Our university robotics group flies survey drones at field sites and must carry, shelter and recharge them between flights.
We need a tracked drone nest vehicle: a remote-controlled carrier with a closed box that launches and takes back one drone.

1. Drone: 7 kg, up to 240 mm high, within a 700 mm square over its rotors. Its four 20 mm feet stand 220 mm apart along the vehicle and 240 mm across, on legs upright for the lowest 60 mm. It lands within 100 mm of its mark, roughly square.
2. Centre the drone without hands, keep it from sliding, and charge it at 200 W through its two left feet.
3. From standstill to ready for take-off: 45 s.
4. Closed size for our trailer: 1,700 x 1,200 x 950 mm. Mass: 400 kg at most. Clearance under the body: 80 mm.
5. Drive at 0.8 m/s or more, climb 15 degrees, and press on turf with no more than 25 kPa.
6. 48 V supply, 2,400 W rated. One charge gives an hour's level driving and three drone charges of 200 Wh.
7. IP55. Allow for 3 g jolts on the trailer.
8. Aerials must work under the closed roof; no mast.
9. One stop button ends all motion, and the vehicle then holds on the slope. The roof pushes with 150 N at most. Powered parts passing fixed ones at the opening leave 25 mm (ISO 13854, fingers).
10. We will bolt our own instruments to the box without drilling.
11. Battery, fuses and track drive parts must be changed on site with hand tools, with the box left on.
12. Twenty a year, at about EUR 16,000 each in parts and labour. The builder is a small metal fabrication shop with two fitters; there is no money for moulds or dies.

# The design

**Forces before shapes**

1. I size the drive at the 400 kg limit and take rolling resistance as a tenth of the weight. On 15 degrees the tracks must pull 3,924 x 0.259 + 392 x 0.966 = 1,395 N. At a belt radius of 91 mm that is 64 N m per sprocket. Turning on the spot, with friction of 0.6, 700 mm on the ground and a gauge of 844 mm, needs 0.6 x 3,924 x 0.7 / 4 / 0.844 + 196 = 684 N per track, or 62 N m. I allow peaks of 200 N m, a belt pull of 2.2 kN, and count 3 kN on the shaft with pretension.

**Getting the drone past the walls**

2. A drone that lands inside the box could stand 350 + 100 = 450 mm off centre, 20 mm from the frame. So a deck rises 300 mm to z = 835, above the 815 mm rim. The drone lands there, is centred, and goes down.

3. The roof has two leaves that slide 500 mm apart at 50 mm/s. Hinged leaves would stand 550 mm high beside the landing drone. One leaf sliding 1,000 mm would take 20 s; with 15 s for the lift and 12.5 s for the bars that makes 47.5 s, over the limit. Two leaves make 37.5 s. Each runs on two bought 500 mm telescopic rails. A worm gearmotor of 1.8 N m on an 18 mm pinion radius gives 100 N. A 10 kg leaf on the slope needs about 25 N plus seal friction. The current limit holds the drive's push to 120 N; at 135 N a leaf running down the slope could reach 135 + 25 = 160 N, over the 150 allowed.

4. Four vertical screws would lift evenly, but need four nuts kept in step. Cost decides for one motor with a right-hand and a left-hand Tr16 x 4 screw, which draw two carriages inward under four 425 mm links. The links rise from 15 to 75 degrees. Force is least at the bottom: 440 N against about 25 kg, or 245 N, for deck and drone. Near the top it grows to about 6 kN, and to 12 kN at the drive's 900 N peak if something jams. A link then carries 3.2 kN; its 22 x 8 section buckles near 10.8 kN. The 5.2 degree thread angle locks itself, so there is no brake.

**Finding the charging pads**

5. Two pairs of bars close from all sides. With any heading, a foot reaches at most 163 + 100 + 10 = 273 mm from the middle; the open bars stand at 340 mm. They travel 250 mm, so they can reach feet of either spacing. Pushing 7 kg at friction 0.5 up the slope takes about 51 N on the bare deck; each pair is rated 60 N. Twin-lead Tr8 x 2 screws hold the bars without power. The two gilded pads stand only 1 mm above the deck, and their rims rise at 8 degrees.

**Tracks that leave turf alone**

6. Each belt is 150 mm wide with 700 mm on the ground: 3,924 / (2 x 0.7 x 0.15) = 18.7 kPa. Two fixed road wheels and a two-wheel bogie swinging 6 degrees carry each track. The belt is a bought 41-link size, since there is no money for a mould.

7. A sprocket straight on the gearbox would hang 126 mm out from the hull wall and load its output with 3,000 x 0.126 = 378 N m. Instead a 30 mm shaft runs in two 6206 bearings, one each side of the sprocket. The gearbox only turns it, through a 25 mm end. At 200 N m, counting only the 21.9 mm circle inside the keyway, shear is 97 MPa; normalised C45 yields at about 0.577 x 305 = 176 MPa. Fatigue at the keyway's notch has still to be worked out. A 1 kW motor gives 3.2 N m, and the 30:1 gearbox 85 N m at 100 rpm.

8. Two 40 x 25 steel beams cross the hull and carry the track frames. At 3 g each takes 3 x 1,962 x 0.122 / 2 = 359 N m at the hull side, or 86 MPa, if both share the load evenly.

**A steel hull under a slotted box**

9. The hull is welded S235 sheet with its underside at 91 mm. It holds battery, fuse, contactor and drivers behind two end hatches. A welded box above would be stiff, but every new instrument would need a drilled hole. I use 30 x 30 slotted profile: saw, drill, screw, and the slots stay usable. Eight rubber mounts carry the box.

10. Aluminium roof sheets would shut in the radio. The leaf skins and the fixed rear field are 3 mm phenolic laminate, with a flat aerial bonded under the fixed field. A sealed bulkhead parts the electronics from the drone's bay, which has vents and drains.

11. Energy: driving takes 392 x 0.95 / 0.75 = 497 W. An hour of that, three charges at 85% and 200 Wh for electronics come to about 1,400 Wh. A 48 V, 40 Ah pack holds 1,920 Wh.

**Making twenty a year**

- Hull, track plates, panels, deck: laser cut, bent where needed. Housing bores are cut in line after the track frames are welded.
- Wheels, axles, shafts, housings: turned. Wheels are C45; housings 6061.
- Frame, bearers, leaf bars: sawn from stock and drilled, frame and bearers in jigs.
- Vent grilles and screw tail bearings: nylon powder printing, which needs no mould.
- Bought: belts, gearmotors, battery, drivers, charger, slides, screws, bearings, switches, and the drone's trailer strap, which the model does not show.
- Cables: one trunk through a gland in the hull lid carries 48 V, CAN and the stop loop. Two slack loops follow the deck. Openings in floor and bulkhead let the plugs through.

**Putting it together, and taking it apart**

1. Weld and coat hull and track frames; fit wheels and shafts; bolt the frames to the beams.
2. Fit gearmotors, then belts, and tension them with the eye bolts.
3. Slide in power plate and battery; close hatches and lid.
4. Build lift and bottom rails on the box floor; bolt it to the mounts.
5. Fit electronics, deck, walls, top frame, then roof.

In service the front hatch comes off, and the battery slides out once its cables and four screws are undone. The main fuse is behind the rear hatch. The drive shaft draws outward and brings its outer bearing with it, so once the belt is off, a sprocket changes with gearmotor and box in place.

**Check against the brief**

1. Drone: met. The lowest roof buffer is 274 mm above the deck; the deck is 810 mm square.
2. Centring: met on level ground. On the full slope, two feet also climb the pads' rims. At 14 degrees that would take about 62 N, just over the rated 60, so the rims are cut to 8 degrees, for 66 x (0.69 + 0.5) / 2 + 18 = 57 N. This leaves flats of 20 mm, only as wide as a foot. The friction of 0.5 is a guess, so the push over the rims is to be tested. Sliding: met, the bars stay locked. Charging: the charger gives 230 W; foot contact to be tested. Nothing holds the drone down, so a hard jolt can lift it. On the trailer a strap over its frame takes the 3 x 68.7 = 206 N. It comes with the vehicle, is rated 1 kN, and hooks into two 12 mm holes in the deck, 300 mm forward and back of the middle, where no foot reaches. It must come off before the vehicle drives away, outside the 45 s.
3. Launch time: 37.5 s from the drive speeds; to be timed.
4. Size: met, 1,524 x 1,055 x 851 mm over stop button and bolt heads, and 873 mm high once the leaves are raised as under 9. Mass: estimated at 300 to 340 kg; to be weighed. Clearance: met, 91 mm under the hull; the bogie rockers at the belts' edges hang to 71 mm, and to 62 mm when a bogie is fully tilted.
5. Speed: met, 9 x 63.5 mm x 100 rpm = 0.95 m/s. Slope: met, 64 of 85 N m. Ground pressure: met, 18.7 kPa.
6. Voltage: met. Power: two 1 kW motors draw about 2,400 W at 85% efficiency; to be tested. Energy: met by estimate.
7. IP55: hull and electronics bay are built for it, to be tested. Missed in the drone's bay, which only sheds rain and drains. Can the group live with that? Sealing the slides would take a different roof; the vents would need filters. Jolts: not shown for the beams. They stand only 144 mm apart, so one may take far more than half; a side's whole load on one would make 172 MPa, where S235 of this thickness yields at 225. The centre of mass and each beam's share have to be worked out before release; the whole to be tested.
8. Aerials: to be tested under the laminate.
9. Stop: met; the brakes hold 120 N m per track against 46 needed. The button is at the rear only. Roof force: not yet shown. The sum gives 120 N on level ground and 120 + 25 = 145 N where a leaf moves down the full slope, only 5 N under the limit. Current tells force only roughly, so a gauge at the leaf's edge must confirm it, and the current limit must come down if it reads over 150 N. Finger gap: met at the deck, 27 mm to the guide holders. Their eight screw heads are sunk flush, since proud ones would leave only 22 mm. The leaves pass only 14 mm above the frame and 11 mm above the fixed roof, and their racks only 6 and 3 mm, so missed there; the force limit is the only guard. Slide seats 22 mm thicker would raise the racks to 3 + 22 = 25 mm, with buffers and seals that much longer and a height of 873 mm. But pinions and roof switches would rise too and still run 2 mm from leaf bars and flags. Taller brackets for them have to be worked out, and covers that keep fingers out without making a new trap under the leaf bars. The lift has no safety edge, so guarding a hand is missed there, which matters with up to 12 kN near the top. Pressure-sensitive edges under the deck's skirt and the top frame must stop its motor and back it off, since the self-locking screws would hold a hand fast. Their profile, their way past the cables under the skirt and their stop circuit have to be worked out; how soon the lift stops is to be tested.
10. Instruments: met, through the slots.
11. Field service: met for battery, fuses, shaft and sprocket. A gearmotor has to leave through the rear hatch after the power plate; to be tested.
12. Cost: not costed; parts and hours must be priced against the EUR 16,000 before release. One lift motor, stock profile, bought belts and no moulds serve it.

**Changes the model still lacks**

The model that follows has neither the raised leaves with their covers nor the lift's pressure-sensitive edges. Both hold up its release, and so do the open sums for beams and drive shaft, the costing and the group's answer on rain in the drone's bay.

design.py (build123d, millimetres) builds the pieces and their assembly, and ends with product, the parts list, where each made piece names the folder of its shop programs. Its other words: bodies: what moves as one, the first standing still; joins: how the copies of a body hold; joints: a tree, each at 0 in the pose drawn; stops: copies that meet at the end of a range; loops: pins that close a linkage; couples: gears, screws, belts and cables; followers: pushed along until they touch; rolls: how it runs on the floor; cables: drawn only; order: each copy with the way it comes from, and how far; show: about six seconds of the product at work; along: threaded on before the wire is fixed; carries: the load of its use; yearly: how many are made in a year; spec: the ratings, loads, sizes and flows of such a product; drives: what moves each axis; tools: tool points with their payload. Part 1 of 5:

FILE: design.py
"""Tracked drone nest vehicle: a skid-steered chassis under a profile-framed box with a sliding roof, a lift and a centring deck."""

import math

from build123d import *


# ---- Running gear (x forward, y left, z up)
TRACK_Y, BELT_W = 422, 150
CARCASS, LUG_H, CORE_DEPTH, LINKS = 12, 15, 6, 41  # rubber track 150 x 63.5 x 41
LUG_L, LUG_JOG, LUG_TAPER = 26, 12, 15
HORN_Y, HORN_W, HORN_H, WINDOW_L, WINDOW_W = 19, 14, 20, 38, 22
SPROCKET_X, IDLER_X, END_Z, END_R = -542, 455, 190, 85
WHEEL_R = 68
WHEEL_Z = LUG_H + CARCASS + WHEEL_R
BOGIE_X, PIVOT_Z, BOGIE_HALF, WHEELBASE_HALF, BOGIE_SWING = -70, 160, 92, 350, 6
PLATE_T, FRAME_INSIDE, BOGIE_GAP = 8, 120, 2
FRAME_IN, FRAME_OUT = TRACK_Y - FRAME_INSIDE / 2 - PLATE_T, TRACK_Y + FRAME_INSIDE / 2 + PLATE_T
BOGIE_INSIDE = FRAME_OUT - FRAME_IN + 2 * BOGIE_GAP
PLATE_TOP, PLATE_BOTTOM, PLATE_NOSE, BOSS_R = 205, 76, 495, 76
TOP_EDGE = [(-500, 253), (-310, PLATE_TOP), (248, PLATE_TOP), (420, 238)]
RELIEF_HALF, RELIEF_TOP, NOTCH_TOP = 264, 125, 135
TOP_T, TOP_GAP_W, TOP_GAP_X = 5, 64, (-430, 330)
TENSION_TRAVEL, TENSION_X, TENSION_BLOCK, EYE_W, SLOT_WASHER_T, SLOT_WASHERS = 30, 335, (20, 33, 36), 14, 6, 2
EYE_OFF = SLOT_WASHERS * SLOT_WASHER_T + EYE_W / 2  # leaves a ring spanner room between the nuts and the plate
WHEEL_W, RIM_IN, RIM_T, WEB_T, WAIST_R, WHEEL_BORE, WHEEL_EDGE = 104, 29, 4, 5, 29, 40, 0.8
IDLER_W, IDLER_HOLE_D, IDLER_HOLE_R, IDLER_HOLE_COUNT = 20, 25, 57, 8
HUB_HALF, BEARING_RECESS, SHIELD_D, SHIELD_OFF, SHIELD_T = RIM_IN + WEB_T, 4, 46, 1, 3  # a flange on each spacer shields the bearing's seal from grit
FIT = 0.01  # interference of the bearing seats: k6 journals, N7 bores
BEARINGS = {"6200": (10, 30, 9), "6204": (20, 47, 14), "6206": (30, 62, 16)}  # DIN 625: bore, outside, width
WHEEL_SEAT = HUB_HALF - BEARING_RECESS - BEARINGS["6204"][2]  # from a wheel's middle to its bearings
SPACER_D, AXLE_D = 28, 26
PIVOT_BUSH = (20, 23, 9.5, 30, 1.5)  # bore, outside, length, flange, its thickness

# ---- Track drive
TEETH, SPROCKET_T, TOOTH_ROOT, TOOTH_TIP = 9, 15, 26, 10
HUB_L, HUB_PILOT, HUB_FLANGE, HUB_BOLT_R, KEY_W = 50, 50, 96, 37, 8
HUB_KEY, GEAR_KEY = (40, 7, 4), (80, 5, 3.1)  # DIN 6885: length, height, depth in the shaft; the low one passes the 30 bores, so the shaft draws out
KEY_SEAT_W = KEY_W - 0.02  # P9 keyway in the shaft: the key is pressed in
HOUSING_D, HOUSING_BOLT_R, HOUSING_BORE_R, SPIGOT_D, DISC_T = 156, 65, 21.5, 90, 8
PILOT_PLAY, HULL_FLOAT = 0.03, 2  # frame, housings and gearbox centre each other; the hull's holes clear them all round
PLATE_BORE = SPIGOT_D + 2 * PILOT_PLAY
CAP_T, CAP_BOLT_R, CAP_SPIGOT = 5, 38, 4
GEAR_FLANGE_D, GEAR_FLANGE_T, GEAR_BOLT_R, GEAR_PILOT, GEAR_L, GEAR_BORE = 176, 10, 78, 70, 95, 25
SEAL = (30, 47, 7)  # DIN 3760
SHAFT_START, SHAFT_END, GEAR_KEY_Y, COLLAR_D = 205, 498, 250, 38

# ---- Hull and what it holds
HULL_Y, HULL_T, BELLY_T, HULL_FLANGE_Y = 300, 4, 3, 345
HULL_REAR, HULL_CHIN, HULL_NOSE, HULL_BOTTOM, WELD_LAND = -640, 294, 540, 91, 4
CHIN_Z, NOSE_Z = 225, 290  # the nose's lower edge stays above the inner tension nuts
WALL_XS = {-1: HULL_REAR + WELD_LAND, 1: HULL_CHIN - WELD_LAND}  # outer faces of the end walls
HULL_INSIDE, HULL_FLOOR = HULL_Y - HULL_T, HULL_BOTTOM + WELD_LAND + BELLY_T
BEAM_W, BEAM_H, BEAM_HALF, BEAM_BOLT_OFF = 40, 25, 470, 18
BEAM_XS, BEAM_TOP = (BOGIE_X - 72, BOGIE_X + 72), PLATE_TOP - TOP_T
BATTERY, BATTERY_EAR, BATTERY_EAR_T, BATTERY_SCREW_Y, BATTERY_SCREW_HS = (230, 400, 165), 25, 3, 213, (20, 95)
HANDLE, HANDLE_D, HANDLE_Y, HANDLE_H = (120, 40), 10, 110, 60  # span and reach of the pack's two handles
BATTERY_X = BEAM_XS[1] + (BEAM_W + BATTERY[0]) / 2 + 2
BATTERY_FRONT = BATTERY_X + BATTERY[0] / 2
CHEEK_T, CHEEK_H, CHEEK_Y, RAIL_RAMP = 6, 137, 203, (25, 7)  # the pack's ears are screwed to two cheeks; its rails dip under the hatch's sill
FLOOR_BAR, FLOOR_BAR_Y, POWER_SCREW_X = (230, 12, 30), 170, 100  # the power plate slides in on these
BAR_TOP = HULL_FLOOR + FLOOR_BAR[2]
POWER_PLATE, POWER_X, EQUIPMENT_T = (280, 360), -460, 4
HATCH, HATCH_Z, HATCH_T, HATCH_RIM, HATCH_FRAME_T = (456, 178), 212, 4, 14, 8  # an opening in each end wall
FOAM, FOAM_W = 1.5, 8  # a closed-cell EPDM gasket's thickness over its gap, which solid stops set: a third is squeezed
LID_T, LID_SKIRT, LID_GAP, LID_SPACER_D, MOUNT_D, MOUNT_H, MOUNT_Y = 3, 18, 4, 21, 40, 30, 323
GLAND_AT, GLAND_HOLE, SOCKET_Y, SOCKET_Z, STUD_HOLE = (-385, -120), 25.2, 268, 300, 12.2

# ---- Box
BOX_L, BOX_W, BOX_H, FLOOR_Z = 1500, 1000, 420, 395
RIM_Z = FLOOR_Z + BOX_H
TRIM_H, TRIM_T, FLOOR_T = 25, 3, 3
FLOOR_L, FLOOR_W = BOX_L - 2 * TRIM_T, BOX_W - 2 * TRIM_T
BEARER_W, BEARER_H, BEARER_XS, OUTRIGGER_Y, TRIM_SCREW_OFF = 40, 20, (-500, -240, 240, 500), 150, 10
BEARER_Z = FLOOR_Z - FLOOR_T - BEARER_H
TRIM_SCREW_Z = BEARER_Z + BEARER_H / 2
OUTRIGGER_START = BEARER_XS[-1] + BEARER_W / 2
OUTRIGGER_L = FLOOR_L / 2 - OUTRIGGER_START
STRINGER_L = 2 * BEARER_XS[2] - BEARER_W  # carries the floor under the lift
CLEAT, CLEAT_T, CLEAT_H, CLEAT_SCREW = 60, 5, 18, 47
LID_Z = BEARER_Z - MOUNT_H - LID_T
HULL_TOP = LID_Z - LID_GAP
PROFILE, SLOT_W, LIP, SLOT_INSIDE, SLOT_DEPTH, CORE_D = 30, 8.2, 2.1, 16.5, 9, 6.8  # profile 30 x 30, slot 8
POST_X, POST_Y = (BOX_L - PROFILE) / 2, (BOX_W - PROFILE) / 2
LONG_L, CROSS_L, UPRIGHT_L = BOX_L - 2 * PROFILE, BOX_W - 2 * PROFILE, BOX_H - 2 * PROFILE
POST_CAP_T = 3  # a black cap on each post, flush with the rim
POST_L = BOX_H - POST_CAP_T
LOW_Z, HIGH_Z = FLOOR_Z + PROFILE / 2, RIM_Z - PROFILE / 2
PANEL_T, PANEL_BITE, GASKET_DEPTH, GASKET_BEAD = 2, 8.2, 6, 1
PANEL_OFF = SLOT_W / 2 - PANEL_T  # from a slot's middle to the panel's inner face
VENT, VENT_T, VENT_Y, VENT_Z, LOUVRES = 105, 8, 298, 607, 11
FAN, FAN_T, FAN_PITCH, FAN_BORE, GUARD_T, INSERT = 92, 25, 82.5, 88, 2.4, (5, 6)
SWITCH_AT, DEVICE_HOLE = (-545, 565), 22.3  # IEC 60947 panel hole
STOP_AT = (-330, 700)  # y and z of the stop button on the rear wall
SERVICE, SERVICE_RIM, RIVET_NUT = (420, 240), 14, (7, 18, 10, 1)  # an opening in the left and in the rear wall; its nuts' body, length, head and head's thickness
REAR_DOOR_Z = 575  # in line with fuses, converter and board
ANTENNA_AT, ANTENNA_D, ANTENNA_H = (-535, -230), 60, 8  # under the rear roof field; that and the leaves' skins are laminate, which radio passes
DRAIN_D, DRAIN_XS, DRAIN_Y = 8, (-315, 100, 705), 455  # between the bearers, at both ends and in the middle of the drone's bay

# ---- Roof; u runs from the seam outward along a leaf
SEAM_X, LEAF_L, SEAM_GAP, LEAF_W, LEAF_TRAVEL = 200, 550, 1, 1002, 500
BULKHEAD_X = 2 * SEAM_X - POST_X
BAY_HALF = LEAF_L - PROFILE
ROOF_FIELD_L, ROOF_LAP, SKIN_T = BULKHEAD_X + POST_X - PROFILE, 10, 3  # the fixed panel lies on top of its rails, so rain runs off it
BULKHEAD_FACE, BULKHEAD_TOP, BULKHEAD_FOOT, BULKHEAD_GAP, BULKHEAD_SCREW_YS = BULKHEAD_X - PROFILE / 2, RIM_Z - 5, 12, 0.5, (-400, 0, 400)  # a wall between drone and electronics
LEAF_MIDDLE = (SEAM_GAP + LEAF_L) / 2
SLIDE_L, SLIDE_W, SLIDE_H, SLIDE_U, SEAT_W, SEAT_T = 500, 22, 22, 290, 25, 3  # each slide stands on a strip that bridges the rail's slot
SLIDE_MEMBER, SLIDE_WEB, SLIDE_CLEAR, SLIDE_BALL, SLIDE_LUG, SLIDE_STROKE = (13, 8), 4.4, 1.5, 3, (10, 4, 2.8), LEAF_TRAVEL / 2 + 1
LUG_LANE, LUG_PLAY = 3, 0.3
SLIDE_FOOT_US, SLIDE_TOP_US, SLIDE_ACCESS, SLIDE_FOOT_T = (80, 255, 470), [LEAF_MIDDLE + k * 176 for k in (-1, 0, 1)], 7.5, 3.8
SLIDE_Z = RIM_Z + SEAT_T
SIDE_BAR, LEAF_BAR_W, LEAF_BAR_H, RACK_BAR_W = (50, 20, 4), 25, 15, 20  # the side bars are angles that cover the slides
SKIN_Z = SLIDE_Z + SLIDE_H + SIDE_BAR[2]
LEAF_Z = SKIN_Z - LEAF_BAR_H
LEAF_BAR_US = (SEAM_GAP + LEAF_BAR_W / 2, LEAF_L - LEAF_BAR_W / 2)
LEAF_BAR_L, LAP_V, LAP_SCREW_V, LAP_SCREW_U = 2 * POST_Y - SLIDE_W - 4, LEAF_W / 2 - SIDE_BAR[0] - 0.2, 461, 6.5  # the cross bars' ends lap under the side bars
RACK_BAR_START = SEAM_GAP + LEAF_BAR_W
RACK_BAR_L = LEAF_L - LEAF_BAR_W - RACK_BAR_START
EDGE_W, EDGE_H, REAR_EDGE_H, EDGE_T, SEAM_STRIP_W, SEAM_STRIP_T, SEAM_LAP, STRIP_L = 25, 30, 25, 2, 36, 4, 14, 950
MODULE, PINION_TEETH, PINION_FACE, PINION_HUB_L, PINION_HUB_D, BACKLASH = 1, 36, 10, 8, 20, 0.1
SWEEP_U, SWEEP_L, SWEEP_W, SWEEP_T, SWEEP_PRESS = 544, 936, 10, 2, 0.6  # a lip under each leaf that wipes onto the front rail or the fixed panel
RACK_W, RACK_H, RACK_V, RACK_BACK, RACK_START, RACK_L, PINION_U = 12, 8, 20, 15, -14, 525, 496
RACK_RELIEF, RACK_RELIEF_U, RACK_NOSE = 2, 3, 1.5  # the rack's end runs clear under the other leaf
PINION_R = MODULE * PINION_TEETH / 2
PITCH_V = RACK_BACK + RACK_W - MODULE  # the pinion stands upright beside the rack, so a leaf that sags or lifts stays in mesh
PINION_V, PINION_Z = PITCH_V + PINION_R, LEAF_Z - RACK_RELIEF - PINION_FACE - PINION_HUB_L
WORM_BOX, WORM_END, WORM_CAN, WORM_HOLES, WORM_SHAFT, WORM_FLAT = (58, 40, 33), 18, 52, [(x, y) for x in (-35, 13) for y in (-15, 15)], 8, 7
BRACKET, BRACKET_T, BRACKET_L, BRACKET_END, BRACKET_SCREW_VS = (50, 25), 3, 110, 88, (-12, 14)  # slackened and slid along the rail, it frees a leaf by hand
WORM_Z = PINION_Z - 1 - BRACKET_T
BUFFER_D, BUFFER_H, BUFFER_V = 20, 20, 300
BUFFER_U = BAY_HALF - LEAF_TRAVEL - BUFFER_D / 2
SENSOR_U, SENSOR_V, SENSOR_LANE, SENSOR_SCREW_V, SHELF_Z = 506, -100, 26, 9, 780  # one switch for shut and one for open, each with a flag in its own lane
FLAG, FLAG_Z = (10, 20), LEAF_Z - RACK_H
SWITCHES = {"Roof switch": (39, 60), "Top switch": (21.5, 45), "Bottom switch": (34.5, 60), "Home switch": (23, 30)}  # from lock nut to sensing face, whole length

# ---- Lift; u runs from the deck's middle along the vehicle
DECK_Z, LIFT_TRAVEL, LINK_L, LINK_W, LINK_T = 535, 300, 425, 20, 8
HEAD_PIN_U, HEAD_PIN_DROP, FOOT_PIN_Z, LIFT_AXIS_Z = 50, 15, 410, 427
LINK_RISE = DECK_Z - HEAD_PIN_DROP - FOOT_PIN_Z
LINK_LOW, LINK_HIGH = (math.asin(rise / LINK_L) for rise in (LINK_RISE, LINK_RISE + LIFT_TRAVEL))
FOOT_PIN_U = HEAD_PIN_U + LINK_L * math.cos(LINK_LOW)
NUT_TRAVEL = LINK_L * (math.cos(LINK_LOW) - math.cos(LINK_HIGH))
CARRIAGE, CARRIAGE_W, PIN_BACK, CARRIAGE_DROP = 50, 140, 12, 28
LIFT_LEAD, LIFT_SCREW_D, NUT_D, NUT_L, NUT_FLANGE, NUT_FLANGE_T, NUT_BOLT_R = 4, 16, 28, 32, 48, 10, 19  # Tr16 x 4
BLOCK_T, BLOCK_W, BLOCK_H, BLOCK_US, BLOCK_SCREW_V = 20, 120, 55, (120.8, 490), 50
LIFT_ROD_D, LIFT_ROD_V, ROD_SEAT, ROD_BUSH = 12, 45, 12, (12, 16, 40)
ROD_BUFFER_D, ROD_BUFFER_T = 24, 3  # the carriages stop the lift at the top
LIFT_SENSOR_V, LIFT_SENSOR_Z = 28, 407
LINK_BUSH, SHOULDER_L, SHOULDER_THREAD = (10, 12, 9, 18, 1), 10, 13
LIFT_GEAR_HALF, LIFT_SHAFT_D, LIFT_SHAFT_U, LIFT_SCREW_U, COUPLING_U, COUPLING_D, COUPLING_L = 28, 12, 58, 62, 40, 30, 40
LIFT_MOTOR_FEET = [(u, v) for u in (-12, 12) for v in (-28, 28)]
GUIDE_D, GUIDE_U, GUIDE_BUSH, GUIDE_OFF, GUIDE_HOLES, STOP_RING_H = 16, 250, (50, 44, 38.5), 19, (36, 34), 10  # SC16UU
HOLDER, HOLDER_SCREW_U, HOLDER_SINK = (60, 38, 22), 20, (10, 5)  # the screws' heads lie flush, which keeps the finger gap to the deck

# ---- Deck and centring
DECK, DECK_T, SKIRT, TAB_W, BUSH_SPACER_T = 810, 3, 70, 70, 20
TAB_DROP = DECK_Z - FLOOR_Z - STOP_RING_H
GUIDE_Y, GUIDE_DROP = DECK / 2 + BUSH_SPACER_T + GUIDE_OFF, TAB_DROP - GUIDE_BUSH[1] / 2
HOLDER_Z = RIM_Z - HOLDER[2] - 1
GUIDE_L = HOLDER_Z + HOLDER[2] - FLOOR_Z
DECK_BEAM_L, DECK_BEAM_T, DECK_BEAM_END, DECK_BEAM_NOTCH, DECK_BEAM_BRIDGE, DECK_SCREW_US = 780, 10, 22, (38, 54), 18, (70, 200, 320)
DECK_BEAM_V = (CARRIAGE_W - DECK_BEAM_T) / 2
BAR_OPEN, BAR_TRAVEL, BAR_L, BAR, BAR_FACE = 360, 250, 800, (40, 20, 3), 20
SHOE_D, SHOE_OFF, SHOE_GAP = 14, 392, 0.2  # a shoe under each end of a bar keeps it level on the deck
CENTRING = {"x": ((1, 0, 0), 32, 6), "y": ((0, 1, 0), 46, 29)}  # direction, screw below the deck, bar above it
PUSHER, PUSHER_TOP, PUSHER_POST, BAR_SCREWS, DECK_SLOT_W = (41.2, 100, 40), 26, (40, 10), (-6, 6), 12
BAR_DOWELS, DOWEL_D, DOWEL_L, DOWEL_HOLE = (-14, 14), 4, 8, 7  # ISO 2338; they keep bar, post and pusher square
BALL_BUSH_D, BALL_BUSH_L, BALL_BUSH_SPAN, BALL_BUSH_GROOVE, BUSH_CLIP_T = 19, 55, 44, 18, 1.2  # LM10LUU between two circlips
DECK_ROD_D, DECK_ROD_OFF, DECK_ROD_L, HOME_OFF, HOME_RISE = 10, 30, DECK - 2 * DECK_T, 40, 16
NEMA, NEMA_L, NEMA_PITCH, NEMA_PILOT, STEPPER_PLATE_T, TAIL_T = 42.3, 34, 31, 22, 3, 8  # NEMA 17
TWIN_D, TWIN_LEAD = 8, 2  # Tr8 x 2: its lead angle of 5.2 degrees locks itself, so the bars hold the drone without power
TWIN_NUT = (10.2, 15, 22, 3.5, 8)  # body, length, flange, its thickness, radius of its screws
PAD_D, PAD_T, PAD_FLAT, PAD_EDGE, PAD_SINK, PAD_STUD, PAD_SPOTS = 40, 3, 20, 1.6, 2, 25, ((-110, 120), (110, 120))  # the rims lie under the deck's top, so a foot meets only a ramp of 8 degrees
STRAP_HOLE, STRAP_SPOTS = 12, ((-300, -45), (300, -45))  # for the hooks of the drone's trailer strap, beyond the feet's reach
INSULATOR_D, INSULATOR_T, INSULATOR_BOSS, INSULATOR_SINK, INSULATOR_SCREW_R = 72, 6, 46, 0.3, 30
PAD_WASHER_T, LUG = 1.5, (8.5, 1.7, 16, 4.8)  # the cable lug's width, thickness, reach and barrel

# ---- Electrics: length, width and height of each unit, and its place on its plate
BAY_PLATE, BAY_X, BAY_MOUNT, BAY_FEET = (300, 560), -545, 20, [(x, y) for x in (-135, 135) for y in (-265, 265)]
BAY_Z = FLOOR_Z + BAY_MOUNT
EAR, EAR_T, UNIT_SOCKET = 12, 3, (14, 14, 6)  # fixing ears and keyed sockets of the bought units
POLE_Y, POLE_RISE, POLE_D, POLE_H = 150, 122, 18, 14  # on the battery's front, behind the hatch
DRIVER_X, SWITCHGEAR_X, SWITCHGEAR_Y = 85, -60, 80
POWER_UNITS = {"Servo driver": ((80, 150, 45), [(DRIVER_X, -83), (DRIVER_X, 83)]), "Contactor": ((60, 55, 60), [(SWITCHGEAR_X, 0)]), "Main fuse": ((80, 30, 32), [(SWITCHGEAR_X, -SWITCHGEAR_Y)]),
               "Hull terminals": ((80, 70, 40), [(SWITCHGEAR_X, SWITCHGEAR_Y)])}
BAY_UNITS = {"Converter": ((200, 90, 50), [(0, -205)]), "Bay terminals": ((240, 36, 35), [(0, GLAND_AT[1])]), "Computer": ((130, 100, 45), [(-60, -35)]),
             "Receiver": ((60, 45, 22), [(85, -60)]), "Lift driver": ((60, 60, 30), [(85, 5)]), "Drone charger": ((170, 90, 50), [(0, 225)]), "Stop relay": ((40, 30, 35), [(-100, 100)])}
JUNCTION, JUNCTION_AT, JUNCTION_SCREW = (60, 50, 24), (280, 240), 20  # under the deck
LANE_Y, SADDLE, SADDLE_XS = 244, (16, 56, 10), (-255, 20, 320, 620)  # the cables' way along the floor
BOARD, BOARD_T, BOARD_AT, BOARD_INSET, STANDOFF_H = (160, 120), 1.6, (30, 110), 5, 10
PLUGS = {"computer": (-55, -52), "supply": (5, -52), "lift driver": (55, -52), "top switch": (72, -38), "bottom switch": (72, -24), "rear switch": (72, -10), "front switch": (72, 4), "rear motor": (72, 19), "front motor": (72, 35),
         "deck": (-20, 52), "right fan": (25, 52), "left fan": (42, 52)}  # keyed sockets on the board
LANES = {"bottom switch": (3, -68), "top switch": (3, -62), "rear open": (3, -54), "rear shut": (3, -48), "rear motor": (5, -40), "lift motor": (7, -24), "front motor": (5, -16), "front shut": (3, -10),
         "front open": (3, -4.5), "right fan": (3, 1), "left fan": (3, 6.5), "pads": (6, 13.5), "deck": (8, 23)}  # diameter and place of each cable through the bulkhead
ENTRY, ENTRY_Y, ENTRY_Z, TRUNK_D, TRUNK_HOLE = (120, 30), 224, 432, 12, 36  # openings in bulkhead and floor, through which the plugs pass
ENTRY_T, ENTRY_LAP, ENTRY_GRIP, ENTRY_SLIT = 2, 10, 0.85, 0.2  # a slit rubber sheet closes the first; its holes over their cables' size
GROMMET_D, GROMMET_BORE, GROMMET_FLANGE, GROMMET_SKIN = 44, 28, 2.2, 0.8  # closes the second; its skin is pierced smaller than the trunk cable
BOARD_HOLES = [(x * (BOARD[0] / 2 - BOARD_INSET), y * (BOARD[1] / 2 - BOARD_INSET)) for x in (-1, 1) for y in (-1, 1)] + [(-10, -55), (6, 55), (61, -3)]  # the last stand by the sockets

PITCH = {3: 0.5, 4: 0.7, 5: 0.8, 6: 1, 8: 1.25, 10: 1.5, 12: 1.75}  # ISO 261 coarse
TAP_DRILL = {3: 2.5, 4: 3.3, 5: 4.2, 6: 5, 8: 6.8, 10: 8.5, 12: 10.2}
CLEAR = {3: 3.4, 4: 4.5, 5: 5.5, 6: 6.6, 8: 9, 10: 11, 12: 13}
EDGE_BREAK = 0.3  # cut edges that a hand meets are chamfered by this before they are coated
SINK = 2.24  # ISO 10642 head over thread diameter
X, Y, Z = Vector(1, 0, 0), Vector(0, 1, 0), Vector(0, 0, 1)
SIDES = (-1, 1)
ON_BASE, UNDER_TOP = (Align.CENTER, Align.CENTER, Align.MIN), (Align.CENTER, Align.CENTER, Align.MAX)


# ======== Features

def at(spot, up=Z, ahead=None):
    """A place with its z along up and its x along ahead."""
    return Location(Plane(Vector(spot), ahead or (Y if abs(Vector(up).X) > 0.9 else X), up))


def ring(radius, count, start=0):
    return [(radius * math.cos(a), radius * math.sin(a)) for a in (math.radians(start + 360 * k / count) for k in range(count))]


def square(a, b=None):
    return [(x * a / 2, y * (b or a) / 2) for x in SIDES for y in SIDES]


def hole(spot, along, d, depth, **more):
    return {"at": tuple(Vector(spot)), "along": tuple(Vector(along)), "d": d, "depth": depth, **more}


def tapped(spot, along, size, depth, through=False, fine=None):
    pitch = fine or PITCH[size]
    return hole(spot, along, size - fine if fine else TAP_DRILL[size], depth if through else depth + 3 * pitch, tap=size, tap_depth=depth, pitch=pitch, through=through)


def sunk(spot, along, size, depth):
    return hole(spot, along, CLEAR[size], depth, countersink=round(SINK * size + 0.1, 1), through=True)


def clear(spot, along, size, depth):
    return hole(spot, along, CLEAR[size], depth, through=True)


def reamed(spot, along, d, depth):
    return hole(spot, along, round(d - 0.3, 1), depth, ream=d, countersink=round(d) + 1, through=True)


def dowelled(spot, along, depth=DOWEL_HOLE, through=False):
    return hole(spot, along, DOWEL_D - 0.2, depth, ream=DOWEL_D, countersink=DOWEL_D + 0.6, through=through)


def drill(holes):
    """Cuts a list of holes in the part being built; a blind one ends in the drill's point."""
    tools = []
    for h in holes:
        r, depth = h.get("ream", h["d"]) / 2, h["depth"]
        side = [(r, 0)]
        if "tap" in h:
            side = [(h["tap"] / 2, 0), (h["tap"] / 2, -h["tap_depth"])] + ([] if h["through"] else [(r, -h["tap_depth"])])
        if "countersink" in h:
            side = [(h["countersink"] / 2, 0), (r, r - h["countersink"] / 2)]
        if side[-1][1] > -depth:
            side.append((r, -depth))
        side.append((0, -depth - (0 if h.get("through") else 0.6 * r)))
        tools.append(at(h["at"], -Vector(h["along"])) * Solid.revolve(Face(Wire.make_polygon([(x, 0, z) for x, z in [(0, 0), *side]])), 360, Axis.Z))
    add(tools, mode=Mode.SUBTRACT)


def threads(holes):
    return [thread(h["tap"], h["at"], Vector(h["at"]) + Vector(h["along"]) * h["tap_depth"], pitch=h["pitch"]) for h in holes if "tap" in h]


def thread(d, start, end, male=False, pitch=None):
    return {"male": male, "d": d, "pitch": pitch or PITCH[d], "from": tuple(Vector(start)), "to": tuple(Vector(end))}


def broken(corners, size=0.5):
    """A half section (radius, height), anticlockwise, with its outside corners chamfered."""
    out = []
    for before, corner, after in zip(corners[-1:] + corners, corners, corners[1:] + corners[:1]):
        a, b = Vector(before) - Vector(corner), Vector(after) - Vector(corner)
        if corner[0] > 0 and b.cross(a).Z > 0:
            out += [tuple(Vector(corner) + way.normalized() * size)[:2] for way in (a, b)]
        else:
            out.append(corner)
    return out


def turned(section, holes=()):
    with BuildPart() as part:
        with BuildSketch(Plane.XZ):
            Polygon(*section, align=None)
        revolve(axis=Axis.Z)
        if holes:
            drill(holes)
    return part.part


def sleeve_section(bore, outside, length, edge=0.3):
    return broken([(bore / 2, 0), (outside / 2, 0), (outside / 2, length), (bore / 2, length)], edge)


def bar(size, holes=()):
    """A block or plate standing on z = 0."""
    with BuildPart() as part:
        Box(*size, align=ON_BASE)
        if holes:
            drill(holes)
    return part.part


def grown(size, margin):
    return (size[0] + 2 * margin, size[1] + 2 * margin)


def flat_plate(size, t, window=None, holes=()):
    """A plate with round corners; with a window it is a frame or a gasket."""
    with BuildPart() as part:
        with BuildSketch():
            RectangleRounded(*size, 6)
            if window:
                RectangleRounded(*window, 6, mode=Mode.SUBTRACT)
        extrude(amount=t)
        if holes:
            drill(holes)
    return part.part


def cover_spots(size):
    """Ten screws round a rectangle."""
    return square(*size) + square(size[0] / 3, size[1]) + [(side * size[0] / 2, 0) for side in SIDES]


def rod_section(d, length):
    return broken([(0, 0), (d / 2, 0), (d / 2, length), (0, length)])


def rod(d, length, holes=()):
    return turned(rod_section(d, length), holes)


def extruded(outline, length, bore=None, holes=()):
    with BuildPart() as part:
        with BuildSketch():
            Polygon(*outline, align=None)
            if bore:
                Circle(bore / 2, mode=Mode.SUBTRACT)
        extrude(amount=length, dir=Z)
        if holes:
            drill(holes)
    return part.part


def folded(path, t):
    """The section of a bent sheet: one face follows path, the metal lies t to its left, the inside radius is t."""
    path = [Vector(p) for p in path]
    left = [Z.cross((b - a).normalized()) for a, b in zip(path, path[1:])]
    other = [p + (m + n) * (t / (1 + m.dot(n))) for p, m, n in zip(path, left[:1] + left, left + left[-1:])]
    with BuildSketch() as section:
        Polygon(*[(p.X, p.Y) for p in path + other[::-1]], align=None)
        for k in range(1, len(path) - 1):
            inside, outside = (other[k], path[k]) if left[k - 1].cross(left[k]).Z > 0 else (path[k], other[k])
            fillet(section.vertices().sort_by_distance(outside)[0], 2 * t)
            fillet(section.vertices().sort_by_distance(inside)[0], t)
    return section.sketch


def wrapped(circles, grow=0):
    """The outline round circles (x, y, radius) that are listed clockwise."""
    runs = tangents(circles)
    with BuildSketch() as outline:
        with BuildLine():
            for k, (x, y, r) in enumerate(circles):
                x2, y2, r2 = circles[(k + 1) % len(circles)]
                sweep = (runs[k - 1] - runs[k]) % math.tau
                on = lambda a, x=x, y=y, r=r: (x + (r + grow) * math.cos(a), y + (r + grow) * math.sin(a))
                ThreePointArc(on(runs[k] + sweep), on(runs[k] + sweep / 2), on(runs[k]))
                Line(on(runs[k]), on(runs[k], x2, y2, r2))
        make_face()
    face = outline.face()
    return face if face.normal_at().Z > 0 else -face


def tangents(circles):
    """The angle of the outward normal on each straight from one circle to the next."""
    return [math.atan2(y2 - y, x2 - x) + math.acos((r - r2) / math.hypot(x2 - x, y2 - y)) for (x, y, r), (x2, y2, r2) in zip(circles, circles[1:] + circles[:1])]


# ======== Track units; flat pieces are drawn with the vehicle's z as their y

ROAD_XS = (BOGIE_X - WHEELBASE_HALF, BOGIE_X + WHEELBASE_HALF)
BELT_WHEELS = [(SPROCKET_X, END_Z, END_R), (IDLER_X, END_Z, END_R), (ROAD_XS[1], WHEEL_Z, WHEEL_R), (ROAD_XS[0], WHEEL_Z, WHEEL_R)]


def belt_station(share):
    """The plane on the belt's inner face at that share of its length from the sprocket's top: x along the belt, z outward."""
    angles, runs = tangents(BELT_WHEELS), []
    for k, (x, y, r) in enumerate(BELT_WHEELS):
        x2, y2, r2 = BELT_WHEELS[(k + 1) % 4]
        runs.append((math.sqrt((x2 - x) ** 2 + (y2 - y) ** 2 - (r2 - r) ** 2), x, y, r, angles[k], True))
        runs.append(((angles[k] - angles[(k + 1) % 4]) % math.tau * (r2 + CORE_DEPTH), x2, y2, r2, angles[k], False))
    s = share % 1 * sum(run[0] for run in runs)
    for length, x, y, r, angle, straight in runs:
        if s <= length:
            angle -= 0 if straight else s / (r + CORE_DEPTH)
            out, ahead = Vector(math.cos(angle), math.sin(angle)), Vector(math.sin(angle), -math.cos(angle))
            return Plane(Vector(x, y) + out * r + ahead * (s * straight), ahead, out)
        s -= length


def make_track():
    half, edge, middle = LUG_L / 2, BELT_W / 2, WINDOW_W / 2 + 1
    lugs = []
    for side in SIDES:  # dog-leg lugs, staggered left and right
        with BuildPart() as lug:
            with BuildSketch(Plane.XY.offset(CARCASS - 2)):
                Polygon(*[(x, side * y) for x, y in [(half, edge), (-half, edge), (-half, 44), (LUG_JOG - half, 30), (LUG_JOG - half, middle), (LUG_JOG + half, middle), (LUG_JOG + half, 38), (half, 52)][::side]], align=None)
            extrude(amount=LUG_H + 2, taper=LUG_TAPER)
        lugs += [belt_station((k + 0.3 + side / 4) / LINKS) * lug.part for k in range(LINKS)]
    with BuildPart() as horns:  # the guide horns of one steel core
        with BuildSketch(Plane.XY.offset(3)):
            with Locations((0, -HORN_Y), (0, HORN_Y)):
                Rectangle(22, HORN_W)
        extrude(amount=-HORN_H - 3, taper=8)
    with BuildPart() as track:
        with BuildSketch():
            add(wrapped(BELT_WHEELS, CARCASS))
            add(wrapped(BELT_WHEELS), mode=Mode.SUBTRACT)
        extrude(amount=BELT_W / 2, both=True)
        with Locations(*[belt_station(k / LINKS).location for k in range(LINKS)]):
            Box(WINDOW_L, WINDOW_W, 3 * CARCASS, mode=Mode.SUBTRACT)
        add(lugs + [belt_station((k + 0.5) / LINKS) * horns.part for k in range(LINKS)])
        split(bisect_by=Plane.XZ, keep=Keep.BOTTOM)  # the lugs lie flat under the wheels
    return track.part


PLATE_HOLES = [tapped((SPROCKET_X + x, END_Z + y, PLATE_T), -Z, 8, PLATE_T, True) for x, y in ring(HOUSING_BOLT_R, 6)]
PLATE_HOLES += [reamed((BOGIE_X, PIVOT_Z, PLATE_T), -Z, PIVOT_BUSH[1], PLATE_T)]
ROAD_SPOTS = [(x, WHEEL_Z) for x in ROAD_XS]


def make_outer_plate(beams=(), bore=PLATE_BORE, axle_hole=CLEAR[12]):
    """The housings' bores and the road wheels' holes are finished in line through the welded frame."""
    swung = Vector(BOGIE_HALF, WHEEL_Z - PIVOT_Z).rotate(Axis.Z, BOGIE_SWING)  # a bogie axle at its stop
    with BuildPart() as plate:
        with BuildSketch() as outline:
            Polygon(*[*TOP_EDGE, (PLATE_NOSE, 240), (PLATE_NOSE, 165), (308, PLATE_BOTTOM), (-445, PLATE_BOTTOM), (SPROCKET_X - 30, END_Z - 69)][::-1], align=None)
            fillet(outline.vertices().group_by(Axis.X)[-1], 6)
            with Locations((SPROCKET_X, END_Z)):
                Circle(BOSS_R)
                Circle(bore / 2, mode=Mode.SUBTRACT)
            for side in SIDES:
                x = BOGIE_X + side * RELIEF_HALF
                add(wrapped([(x, RELIEF_TOP - 12, 12), (x, PLATE_BOTTOM - 50, 58)]), mode=Mode.SUBTRACT)
                stop = (BOGIE_X + side * swung.X, PIVOT_Z + swung.Y, SPACER_D / 2 + 0.05)
                add(wrapped([stop, (BOGIE_X + side * (BOGIE_HALF - 10), PLATE_BOTTOM - 20, 36)]), mode=Mode.SUBTRACT)
                add(wrapped([(BOGIE_X + side * 104, NOTCH_TOP - 8, 8), stop]), mode=Mode.SUBTRACT)
            with Locations(*ROAD_SPOTS):
                Circle(axle_hole / 2, mode=Mode.SUBTRACT)
            with Locations((IDLER_X - TENSION_TRAVEL / 2 + 5, END_Z)):
                SlotCenterToCenter(TENSION_TRAVEL + 10, CLEAR[12], mode=Mode.SUBTRACT)
            for x in beams:
                with Locations((x, PLATE_TOP)):
                    Rectangle(BEAM_W + 0.6, 2 * (TOP_T + BEAM_H) + 0.2, mode=Mode.SUBTRACT)
        extrude(amount=PLATE_T)
        drill(PLATE_HOLES)
    return plate.part


def make_inner_plate():
    return make_outer_plate(BEAM_XS)


def make_frame_top():
    with BuildPart() as top:
        extrude(folded([(-470, 245.4), *TOP_EDGE[1:]][::-1], TOP_T), amount=FRAME_INSIDE / 2, both=True)
        for x, way in zip(TOP_GAP_X, SIDES):  # room for sprocket and idler
            (x1, z1), (x2, z2) = TOP_EDGE[:2] if way < 0 else TOP_EDGE[2:]
            slope = (z2 - z1) / (x2 - x1)
            with Locations(Location((x, z1 + slope * (x - x1), 0), (0, 0, math.degrees(math.atan(slope))))):
                Box(200, 40, TOP_GAP_W, align=(Align.MAX if way < 0 else Align.MIN, Align.CENTER, Align.CENTER), mode=Mode.SUBTRACT)
        drill([clear((x, PLATE_TOP, side * BEAM_BOLT_OFF), -Y, 12, TOP_T) for x in BEAM_XS for side in SIDES])
    return top.part


TENSION_HOLES = [clear((TENSION_BLOCK[0] / 2, 0, EYE_OFF), -X, 12, TENSION_BLOCK[0])]
ROCKER_EYES = [(0, 0), (BOGIE_HALF, WHEEL_Z - PIVOT_Z), (-BOGIE_HALF, WHEEL_Z - PIVOT_Z)]


def make_tension_block():
    return bar((TENSION_BLOCK[0], TENSION_BLOCK[2], TENSION_BLOCK[1]), TENSION_HOLES)


def make_rocker():
    with BuildPart() as rocker:
        with BuildSketch():
            add(wrapped([(x, y, r) for (x, y), r in zip(ROCKER_EYES, (30, 24, 24))]))
            with Locations((0, -130)):
                Circle(76, mode=Mode.SUBTRACT)  # the arch between the wheels
            with Locations(*ROCKER_EYES):
                Circle(CLEAR[12] / 2, mode=Mode.SUBTRACT)
        extrude(amount=PLATE_T)
    return rocker.part


def wheel_section(half):
    """A wheel with this upper half of its outside, on the seats of two 6204 bearings."""
    seat = (BEARINGS["6204"][1] - FIT) / 2
    half = [*half, (seat, HUB_HALF), (seat, WHEEL_SEAT), (WHEEL_BORE / 2, WHEEL_SEAT)]
    return broken(half + [(r, -z) for r, z in half[::-1]], WHEEL_EDGE)


def axle_section(length):
    journal, shoulder = (BEARINGS["6204"][0] + FIT) / 2, WHEEL_SEAT
    return broken([(0, -length / 2), (journal, -length / 2), (journal, -shoulder), (AXLE_D / 2, -shoulder), (AXLE_D / 2, shoulder), (journal, shoulder), (journal, length / 2), (0, length / 2)])


def spacer_section(span):
    length, bore, body, shield = span / 2 - HUB_HALF + BEARING_RECESS, BEARINGS["6204"][0] / 2 + 0.1, SPACER_D / 2, SHIELD_D / 2
    return broken([(bore, 0), (body, 0), (body, SHIELD_OFF), (shield, SHIELD_OFF), (shield, SHIELD_OFF + SHIELD_T), (body, SHIELD_OFF + SHIELD_T), (body, length), (bore, length)], 0.3)


def end_taps(length, size, depth, start=0):
    return [tapped((0, 0, start), Z, size, depth), tapped((0, 0, start + length), -Z, size, depth)]


ROAD_WHEEL = wheel_section([(WAIST_R, RIM_IN), (WHEEL_R, RIM_IN), (WHEEL_R, WHEEL_W / 2), (WHEEL_R - RIM_T, WHEEL_W / 2), (WHEEL_R - RIM_T, HUB_HALF)])
IDLER = wheel_section([(END_R, IDLER_W / 2), (WAIST_R, IDLER_W / 2), (WAIST_R, HUB_HALF)])
IDLER_HOLES = [hole((x, y, IDLER_W / 2), -Z, IDLER_HOLE_D, IDLER_W, through=True) for x, y in ring(IDLER_HOLE_R, IDLER_HOLE_COUNT)]
AXLE, AXLE_HOLES = axle_section(FRAME_INSIDE), end_taps(FRAME_INSIDE, 12, 23, -FRAME_INSIDE / 2)
BOGIE_AXLE, BOGIE_AXLE_HOLES = axle_section(BOGIE_INSIDE), end_taps(BOGIE_INSIDE, 12, 23, -BOGIE_INSIDE / 2)
PIVOT_PIN = broken([(0, -BOGIE_INSIDE / 2), (9.97, -BOGIE_INSIDE / 2), (9.97, BOGIE_INSIDE / 2), (0, BOGIE_INSIDE / 2)])
SPACER, BOGIE_SPACER = spacer_section(FRAME_INSIDE), spacer_section(BOGIE_INSIDE)


def make_road_wheel():
    return turned(ROAD_WHEEL)


def make_idler():
    return turned(IDLER, IDLER_HOLES)


def make_axle():
    return turned(AXLE, AXLE_HOLES)


def make_bogie_axle():
    return turned(BOGIE_AXLE, BOGIE_AXLE_HOLES)


def make_pivot_pin():
    return turned(PIVOT_PIN, BOGIE_AXLE_HOLES)


def make_spacer():
    return turned(SPACER)


def make_bogie_spacer():
    return turned(BOGIE_SPACER)


# ======== Track drive; z points outward, and on the shaft it is the distance from the vehicle's middle

JOURNAL, SEAT, BEARING_W = (BEARINGS["6206"][0] + FIT) / 2, (BEARINGS["6206"][1] - FIT) / 2, BEARINGS["6206"][2]
HOUSING_L = FRAME_IN - HULL_Y
INNER_BEARING_Y, OUTER_BEARING_Y = FRAME_IN - 2 - BEARING_W, FRAME_OUT + DISC_T - CAP_SPIGOT - BEARING_W
CLIP_Y, CLIP_T, CLIP_GROOVE = OUTER_BEARING_Y + BEARING_W, 1.5, 28.6  # DIN 471, 30 x 1.5
SHAFT = broken([(0, SHAFT_START), (GEAR_BORE / 2 - 0.01, SHAFT_START), (GEAR_BORE / 2 - 0.01, HULL_INSIDE + 1), (JOURNAL, HULL_INSIDE + 1), (JOURNAL, TRACK_Y + HUB_L / 2), (COLLAR_D / 2, TRACK_Y + HUB_L / 2),
                (COLLAR_D / 2, OUTER_BEARING_Y), (JOURNAL, OUTER_BEARING_Y), (JOURNAL, SHAFT_END), (0, SHAFT_END)])
KEYWAYS = [(GEAR_KEY_Y, GEAR_BORE / 2, *GEAR_KEY), (TRACK_Y, BEARINGS["6206"][0] / 2, *HUB_KEY)]  # middle, shaft radius, and the key
HUB_BORE, HUB_FLANGE_T = 30.04, 12
HUB_KEYWAY = BEARINGS["6206"][0] / 2 + 3.3
HUB = broken([(HUB_BORE / 2, -HUB_L / 2), (HUB_PILOT / 2, -HUB_L / 2), (HUB_PILOT / 2, SPROCKET_T / 2), (HUB_FLANGE / 2, SPROCKET_T / 2), (HUB_FLANGE / 2, SPROCKET_T / 2 + HUB_FLANGE_T),
              (HUB_PILOT / 2, SPROCKET_T / 2 + HUB_FLANGE_T), (HUB_PILOT / 2, HUB_L / 2), (HUB_BORE / 2, HUB_L / 2)])
HUB_HOLES = [tapped((x, y, SPROCKET_T / 2 + HUB_FLANGE_T), -Z, 8, HUB_FLANGE_T, True) for x, y in ring(HUB_BOLT_R, 6, 30)]
SPROCKET_HOLES = [clear((x, y, SPROCKET_T), -Z, 8, SPROCKET_T) for x, y in ring(HUB_BOLT_R, 6, 30)]
SLEEVE = sleeve_section(30.2, COLLAR_D, TRACK_Y - HUB_L / 2 - INNER_BEARING_Y - BEARING_W)
GEAR_SEAT_R, GEAR_SPIGOT = (GEAR_PILOT + PILOT_PLAY) / 2, HULL_T - 0.2  # reaches through the hull's side and takes the gearbox's pilot
INNER_HOUSING = broken([(SEAL[1] / 2, 0), (GEAR_SEAT_R, 0), (GEAR_SEAT_R, -GEAR_SPIGOT), (SPIGOT_D / 2, -GEAR_SPIGOT), (SPIGOT_D / 2, 0),
                        (GEAR_FLANGE_D / 2, 0), (GEAR_FLANGE_D / 2, 30), (HOUSING_D / 2, 30), (HOUSING_D / 2, HOUSING_L), (SPIGOT_D / 2, HOUSING_L), (SPIGOT_D / 2, HOUSING_L + 6),
                        (SEAT, HOUSING_L + 6), (SEAT, INNER_BEARING_Y - HULL_Y - 0.5), (HOUSING_BORE_R, INNER_BEARING_Y - HULL_Y - 0.5), (HOUSING_BORE_R, SEAL[2] + 1), (SEAL[1] / 2, SEAL[2] + 1)])
INNER_HOUSING_HOLES = [sunk((x, y, 0), Z, 8, HOUSING_L) for x, y in ring(HOUSING_BOLT_R, 6)] + [tapped((x, y, 0), Z, 8, 19) for x, y in ring(GEAR_BOLT_R, 4, 45)]
OUTER_HOUSING = broken([(27, -16), (SPIGOT_D / 2, -16), (SPIGOT_D / 2, 0), (HOUSING_D / 2, 0), (HOUSING_D / 2, DISC_T), (SEAT, DISC_T), (SEAT, OUTER_BEARING_Y - FRAME_OUT), (27, OUTER_BEARING_Y - FRAME_OUT)])
OUTER_HOUSING_HOLES = [clear((x, y, DISC_T), -Z, 8, DISC_T) for x, y in ring(HOUSING_BOLT_R, 6)] + [tapped((x, y, DISC_T), -Z, 5, 13) for x, y in ring(CAP_BOLT_R, 4, 45)]
CAP = broken([(26, -CAP_SPIGOT), (SEAT - 0.1, -CAP_SPIGOT), (SEAT - 0.1, 0), (SPIGOT_D / 2, 0), (SPIGOT_D / 2, CAP_T), (0, CAP_T), (0, 1.5), (26, 1.5)])
CAP_HOLES = [clear((x, y, CAP_T), -Z, 5, CAP_T) for x, y in ring(CAP_BOLT_R, 4, 45)]


def make_drive_shaft():
    with BuildPart() as shaft:
        add(turned(SHAFT))
        add(turned(sleeve_section(CLIP_GROOVE, 32, CLIP_T + 0.1, 0.001)).moved(Pos(0, 0, CLIP_Y)), mode=Mode.SUBTRACT)
        for middle, radius, length, height, depth in KEYWAYS:
            with BuildSketch(Plane((radius - depth, 0, middle), Z, X)):
                SlotOverall(length, KEY_SEAT_W)
            extrude(amount=height, mode=Mode.SUBTRACT)
    return shaft.part


def make_sprocket():
    tip = END_R + CARCASS
    with BuildPart() as sprocket:
        with BuildSketch():
            Circle(END_R - 0.1)
            with PolarLocations(0, TEETH, 90):
                Polygon((END_R - 3, -TOOTH_ROOT / 2), (tip, -TOOTH_TIP / 2), (tip, TOOTH_TIP / 2), (END_R - 3, TOOTH_ROOT / 2), align=None)
            Circle(HUB_PILOT / 2 + 0.2, mode=Mode.SUBTRACT)
        extrude(amount=SPROCKET_T)
        drill(SPROCKET_HOLES)
    return sprocket.part


def make_sprocket_hub():
    with BuildPart() as hub:
        add(turned(HUB, HUB_HOLES))
        Box(HUB_KEYWAY, KEY_W + 0.04, HUB_L, align=(Align.MIN, Align.CENTER, Align.CENTER), mode=Mode.SUBTRACT)
    return hub.part


def make_shaft_sleeve():
    return turned(SLEEVE)


def make_inner_housing():
    return turned(INNER_HOUSING, INNER_HOUSING_HOLES)


def make_outer_housing():
    return turned(OUTER_HOUSING, OUTER_HOUSING_HOLES)


def make_bearing_cap():
    return turned(CAP, CAP_HOLES)


# ======== Hull, drawn where it stands

MOUNT_SPOTS = [(x, side * MOUNT_Y) for x in BEARER_XS for side in SIDES]
HULL_L, HULL_X = HULL_NOSE - HULL_REAR, (HULL_NOSE + HULL_REAR) / 2
BEAM_HOLES = [tapped((0, side * TRACK_Y + k * BEAM_BOLT_OFF, BEAM_H), -Z, 12, BEAM_H, True) for side in SIDES for k in SIDES]
FLOOR_BAR_HOLES = [tapped((end * POWER_SCREW_X, 0, FLOOR_BAR[2]), -Z, 6, 14) for end in SIDES]
HATCH_SIZE, HATCH_SPOTS = grown(HATCH, FOAM_W + HATCH_RIM), cover_spots(grown(HATCH, FOAM_W + HATCH_RIM / 2))
HATCH_FRAME_HOLES = [tapped((x, y, HATCH_FRAME_T), -Z, 5, HATCH_FRAME_T, True) for x, y in HATCH_SPOTS]  # the wall closes them behind
CHEEK_HOLES = [tapped((BATTERY_SCREW_Y, FLOOR_BAR[2] + h, CHEEK_T), -Z, 6, CHEEK_T, True) for h in BATTERY_SCREW_HS]


def make_left_hull_side():
    with BuildPart() as side:
        extrude(Plane.YZ.offset(HULL_REAR) * folded([(HULL_Y, HULL_BOTTOM), (HULL_Y, HULL_TOP - HULL_T), (HULL_FLANGE_Y, HULL_TOP - HULL_T)], HULL_T), amount=HULL_L, dir=X)
        with BuildSketch(Plane.XZ.offset(-HULL_Y)):
            Polygon((HULL_CHIN, HULL_BOTTOM), (HULL_NOSE, HULL_BOTTOM), (HULL_NOSE, NOSE_Z), (HULL_CHIN, CHIN_Z), align=None)
            with Locations(*[(x, BEAM_TOP - BEAM_H / 2) for x in BEAM_XS]):
                Rectangle(BEAM_W + 0.4, BEAM_H + 0.4)
            with Locations((SPROCKET_X, END_Z)):
                Circle(SPIGOT_D / 2 + HULL_FLOAT)
                with Locations(*ring(GEAR_BOLT_R, 4, 45)):
                    Circle(8 / 2 + HULL_FLOAT)
        extrude(amount=HULL_T, mode=Mode.SUBTRACT)
        drill([clear((x, MOUNT_Y, HULL_TOP), -Z, 8, HULL_T) for x in BEARER_XS])
    return side.part


def make_right_hull_side():
    with BuildPart() as side:
        add(mirror(make_left_hull_side(), about=Plane.XZ, mode=Mode.PRIVATE))
    return side.part

def make_belly():
    rear, front, bottom = WALL_XS[-1], WALL_XS[1], HULL_BOTTOM + WELD_LAND
    with BuildPart() as belly:
        extrude(Plane.XZ * folded([(rear, HULL_TOP), (rear, bottom), (front, bottom), (front, HULL_TOP)], BELLY_T), amount=HULL_INSIDE, both=True)
        with BuildSketch(Plane((rear, 0, HATCH_Z), Y, X)):
            RectangleRounded(*HATCH, 6)
        extrude(amount=front - rear, mode=Mode.SUBTRACT)
        drill([hole((rear, side * SOCKET_Y, SOCKET_Z), X, d, BELLY_T, through=True) for side, d in zip(SIDES, (STUD_HOLE, DEVICE_HOLE))])
    return belly.part


def make_hatch_frame():
    return flat_plate(HATCH_SIZE, HATCH_FRAME_T, grown(HATCH, FOAM_W), HATCH_FRAME_HOLES)


def make_hatch_gasket():
    return flat_plate(grown(HATCH, FOAM_W), FOAM * HATCH_FRAME_T, HATCH)


def make_hatch():
    return flat_plate(HATCH_SIZE, HATCH_T, holes=[clear((x, y, HATCH_T), -Z, 5, HATCH_T) for x, y in HATCH_SPOTS])


def make_floor_bar():
    return bar(FLOOR_BAR, FLOOR_BAR_HOLES)


def make_battery_rail():
    """From under the pack's back to the front wall."""
    length, height = WALL_XS[1] - BELLY_T - BATTERY_FRONT + BATTERY[0], FLOOR_BAR[2]
    with BuildPart() as rail:
        with BuildSketch() as outline:
            Polygon((0, 0), (length, 0), (length, height - RAIL_RAMP[1]), (length - RAIL_RAMP[0], height), (0, height), align=None)
            chamfer(outline.vertices().sort_by_distance((length, 0))[0], BELLY_T + 1)  # clears the belly's bend
        extrude(amount=FLOOR_BAR[1])
    return rail.part


def make_battery_cheek():
    """Stands in the corner between the hull's floor and side."""
    with BuildPart() as cheek:
        with BuildSketch() as outline:
            with Locations((CHEEK_Y, 0)):
                Rectangle(HULL_INSIDE - CHEEK_Y, CHEEK_H, align=(Align.MIN, Align.MIN))
            fillet(outline.vertices().sort_by_distance((CHEEK_Y, CHEEK_H))[0], 6)
            chamfer(outline.vertices().sort_by_distance((HULL_INSIDE, 0))[0], 6)  # clears the seam
        extrude(amount=CHEEK_T)
        drill(CHEEK_HOLES)
    return cheek.part


def make_cross_beam():
    return bar((BEAM_W, 2 * BEAM_HALF, BEAM_H), BEAM_HOLES)


def tray(size, depth, t):
    """A sheet under z = 0 with its four edges bent down."""
    with BuildPart() as part:
        for way, span, width in ((X, *size), (Y, *size[::-1])):
            extrude(Plane((0, 0, 0), way, way.cross(Z)) * folded([(span / 2, -depth), (span / 2, 0), (-span / 2, 0), (-span / 2, -depth)], t), amount=width / 2 - 2 * t, both=True)
    return part.part


def make_hull_lid():
    """About the middle of its top; the skirts keep it flat on the gasket."""
    with BuildPart() as lid:
        add(tray(grown((HULL_L, 2 * HULL_FLANGE_Y), 2 * LID_T), LID_SKIRT, LID_T))
        drill([clear((x - HULL_X, y, 0), -Z, 8, LID_T) for x, y in MOUNT_SPOTS] + [hole((GLAND_AT[0] - HULL_X, GLAND_AT[1], 0), -Z, GLAND_HOLE, LID_T, through=True)])
    return lid.part


def make_lid_gasket():
    size = (HULL_CHIN - HULL_REAR, 2 * MOUNT_Y - LID_SPACER_D - 1)
    return flat_plate(size, FOAM * LID_GAP, grown(size, -2 * WELD_LAND - BELLY_T))


def ear_spots(units):
    return [(x + side * (size[0] + EAR) / 2, y) for size, spots in units.values() for x, y in spots for side in SIDES]


def equipment_plate(size, fixings, holes):
    return flat_plate(size, EQUIPMENT_T, holes=holes + [clear((x, y, EQUIPMENT_T), -Z, 6, EQUIPMENT_T) for x, y in fixings])


POWER_FIXINGS = square(2 * POWER_SCREW_X, 2 * FLOOR_BAR_Y)
POWER_HOLES = [tapped((x, y, EQUIPMENT_T), -Z, 4, EQUIPMENT_T, True) for x, y in ear_spots(POWER_UNITS)]
BAY_HOLES = [tapped((x, y, EQUIPMENT_T), -Z, 4, EQUIPMENT_T, True) for x, y in ear_spots(BAY_UNITS)]
BAY_HOLES += [tapped((BOARD_AT[0] + x, BOARD_AT[1] + y, EQUIPMENT_T), -Z, 3, EQUIPMENT_T, True) for x, y in BOARD_HOLES]


def make_power_plate():
    return equipment_plate(POWER_PLATE, POWER_FIXINGS, POWER_HOLES)


def make_bay_plate():
    return equipment_plate(BAY_PLATE, BAY_FEET, BAY_HOLES)


ENTRY_SLIT_L = ENTRY[0] - 4


def make_entry_seal(slit=ENTRY_SLIT):
    with BuildPart() as seal:
        with BuildSketch():
            RectangleRounded(*grown(ENTRY, ENTRY_LAP), 6)
            for d, y in LANES.values():
                with Locations((LANE_Y + y - ENTRY_Y, 0)):
                    Circle(ENTRY_GRIP * d / 2, mode=Mode.SUBTRACT)
            if slit:
                Rectangle(ENTRY_SLIT_L, slit, mode=Mode.SUBTRACT)
        extrude(amount=ENTRY_T)
    return seal.part


def make_controller_board():
    return bar((*BOARD, BOARD_T), [hole((x, y, BOARD_T), -Z, 3.2, BOARD_T, through=True) for x, y in BOARD_HOLES])


# ======== Box floor and trim

outward = lambda x: math.copysign(TRIM_SCREW_OFF, x)
LONG_RAIL_SCREWS = [(x + outward(x), side * POST_Y) for side in SIDES for x in BEARER_XS]
CROSS_RAIL_SCREWS = [(end * POST_X, side * OUTRIGGER_Y) for end in SIDES for side in SIDES]
BLOCK_MIDDLES = (BLOCK_US[0] - BLOCK_T / 2, BLOCK_US[1] + BLOCK_T / 2)
BLOCK_SCREWS = [(SEAM_X + end * u, side * BLOCK_SCREW_V) for end in SIDES for u in BLOCK_MIDDLES for side in SIDES]
LIFT_MOTOR_SCREWS = [(SEAM_X + u, v) for u, v in LIFT_MOTOR_FEET]
GUIDE_SPOTS = [(SEAM_X + u, v) for u, v in square(2 * GUIDE_U, 2 * GUIDE_Y)]
BAY_SPOTS = [(BAY_X + x, y) for x, y in BAY_FEET]
SIDE_TRIM_XS = [x - outward(x) for x in BEARER_XS] + [end * (FLOOR_L / 2 - CLEAT_SCREW) for end in SIDES]
END_TRIM_YS = [side * y for side in SIDES for y in (OUTRIGGER_Y - TRIM_SCREW_OFF, OUTRIGGER_Y + TRIM_SCREW_OFF, FLOOR_W / 2 - CLEAT_SCREW)]
SIDE_TRIM_HOLES, END_TRIM_HOLES = ([clear((x, TRIM_SCREW_Z - FLOOR_Z + TRIM_H / 2, TRIM_T), -Z, 5, TRIM_T) for x in xs] for xs in (SIDE_TRIM_XS, END_TRIM_YS))
BEARER_HOLES = [h for side in SIDES for h in (clear((0, side * MOUNT_Y, BEARER_H), -Z, 8, BEARER_H), clear((TRIM_SCREW_OFF, side * POST_Y, BEARER_H), -Z, 5, BEARER_H),
                clear((-BEARER_W / 2, side * OUTRIGGER_Y, BEARER_H / 2), X, 8, BEARER_W), tapped((-TRIM_SCREW_OFF, side * FLOOR_W / 2, BEARER_H / 2), -side * Y, 5, 11))]
BEARER_HOLES += [clear((-BEARER_W / 2, 0, BEARER_H / 2), X, 8, BEARER_W)]
STRINGER_HOLES = [tapped((end * STRINGER_L / 2, 0, BEARER_H / 2), -end * X, 8, 22) for end in SIDES]
OUTRIGGER_HOLES = [tapped((-OUTRIGGER_L / 2, 0, BEARER_H / 2), X, 8, 22), clear((POST_X - OUTRIGGER_START - OUTRIGGER_L / 2, 0, BEARER_H), -Z, 5, BEARER_H)]
OUTRIGGER_HOLES += [tapped((OUTRIGGER_L / 2, side * TRIM_SCREW_OFF, BEARER_H / 2), -X, 5, 11) for side in SIDES]
CLEAT_HOLES = [tapped((CLEAT_SCREW, 0, CLEAT_H / 2), Y, 5, CLEAT_T, True), tapped((0, CLEAT_SCREW, CLEAT_H / 2), X, 5, CLEAT_T, True)]


def angle(w, h, t):
    return [(0, 0), (w, 0), (w, t), (t, t), (t, h), (0, h)]
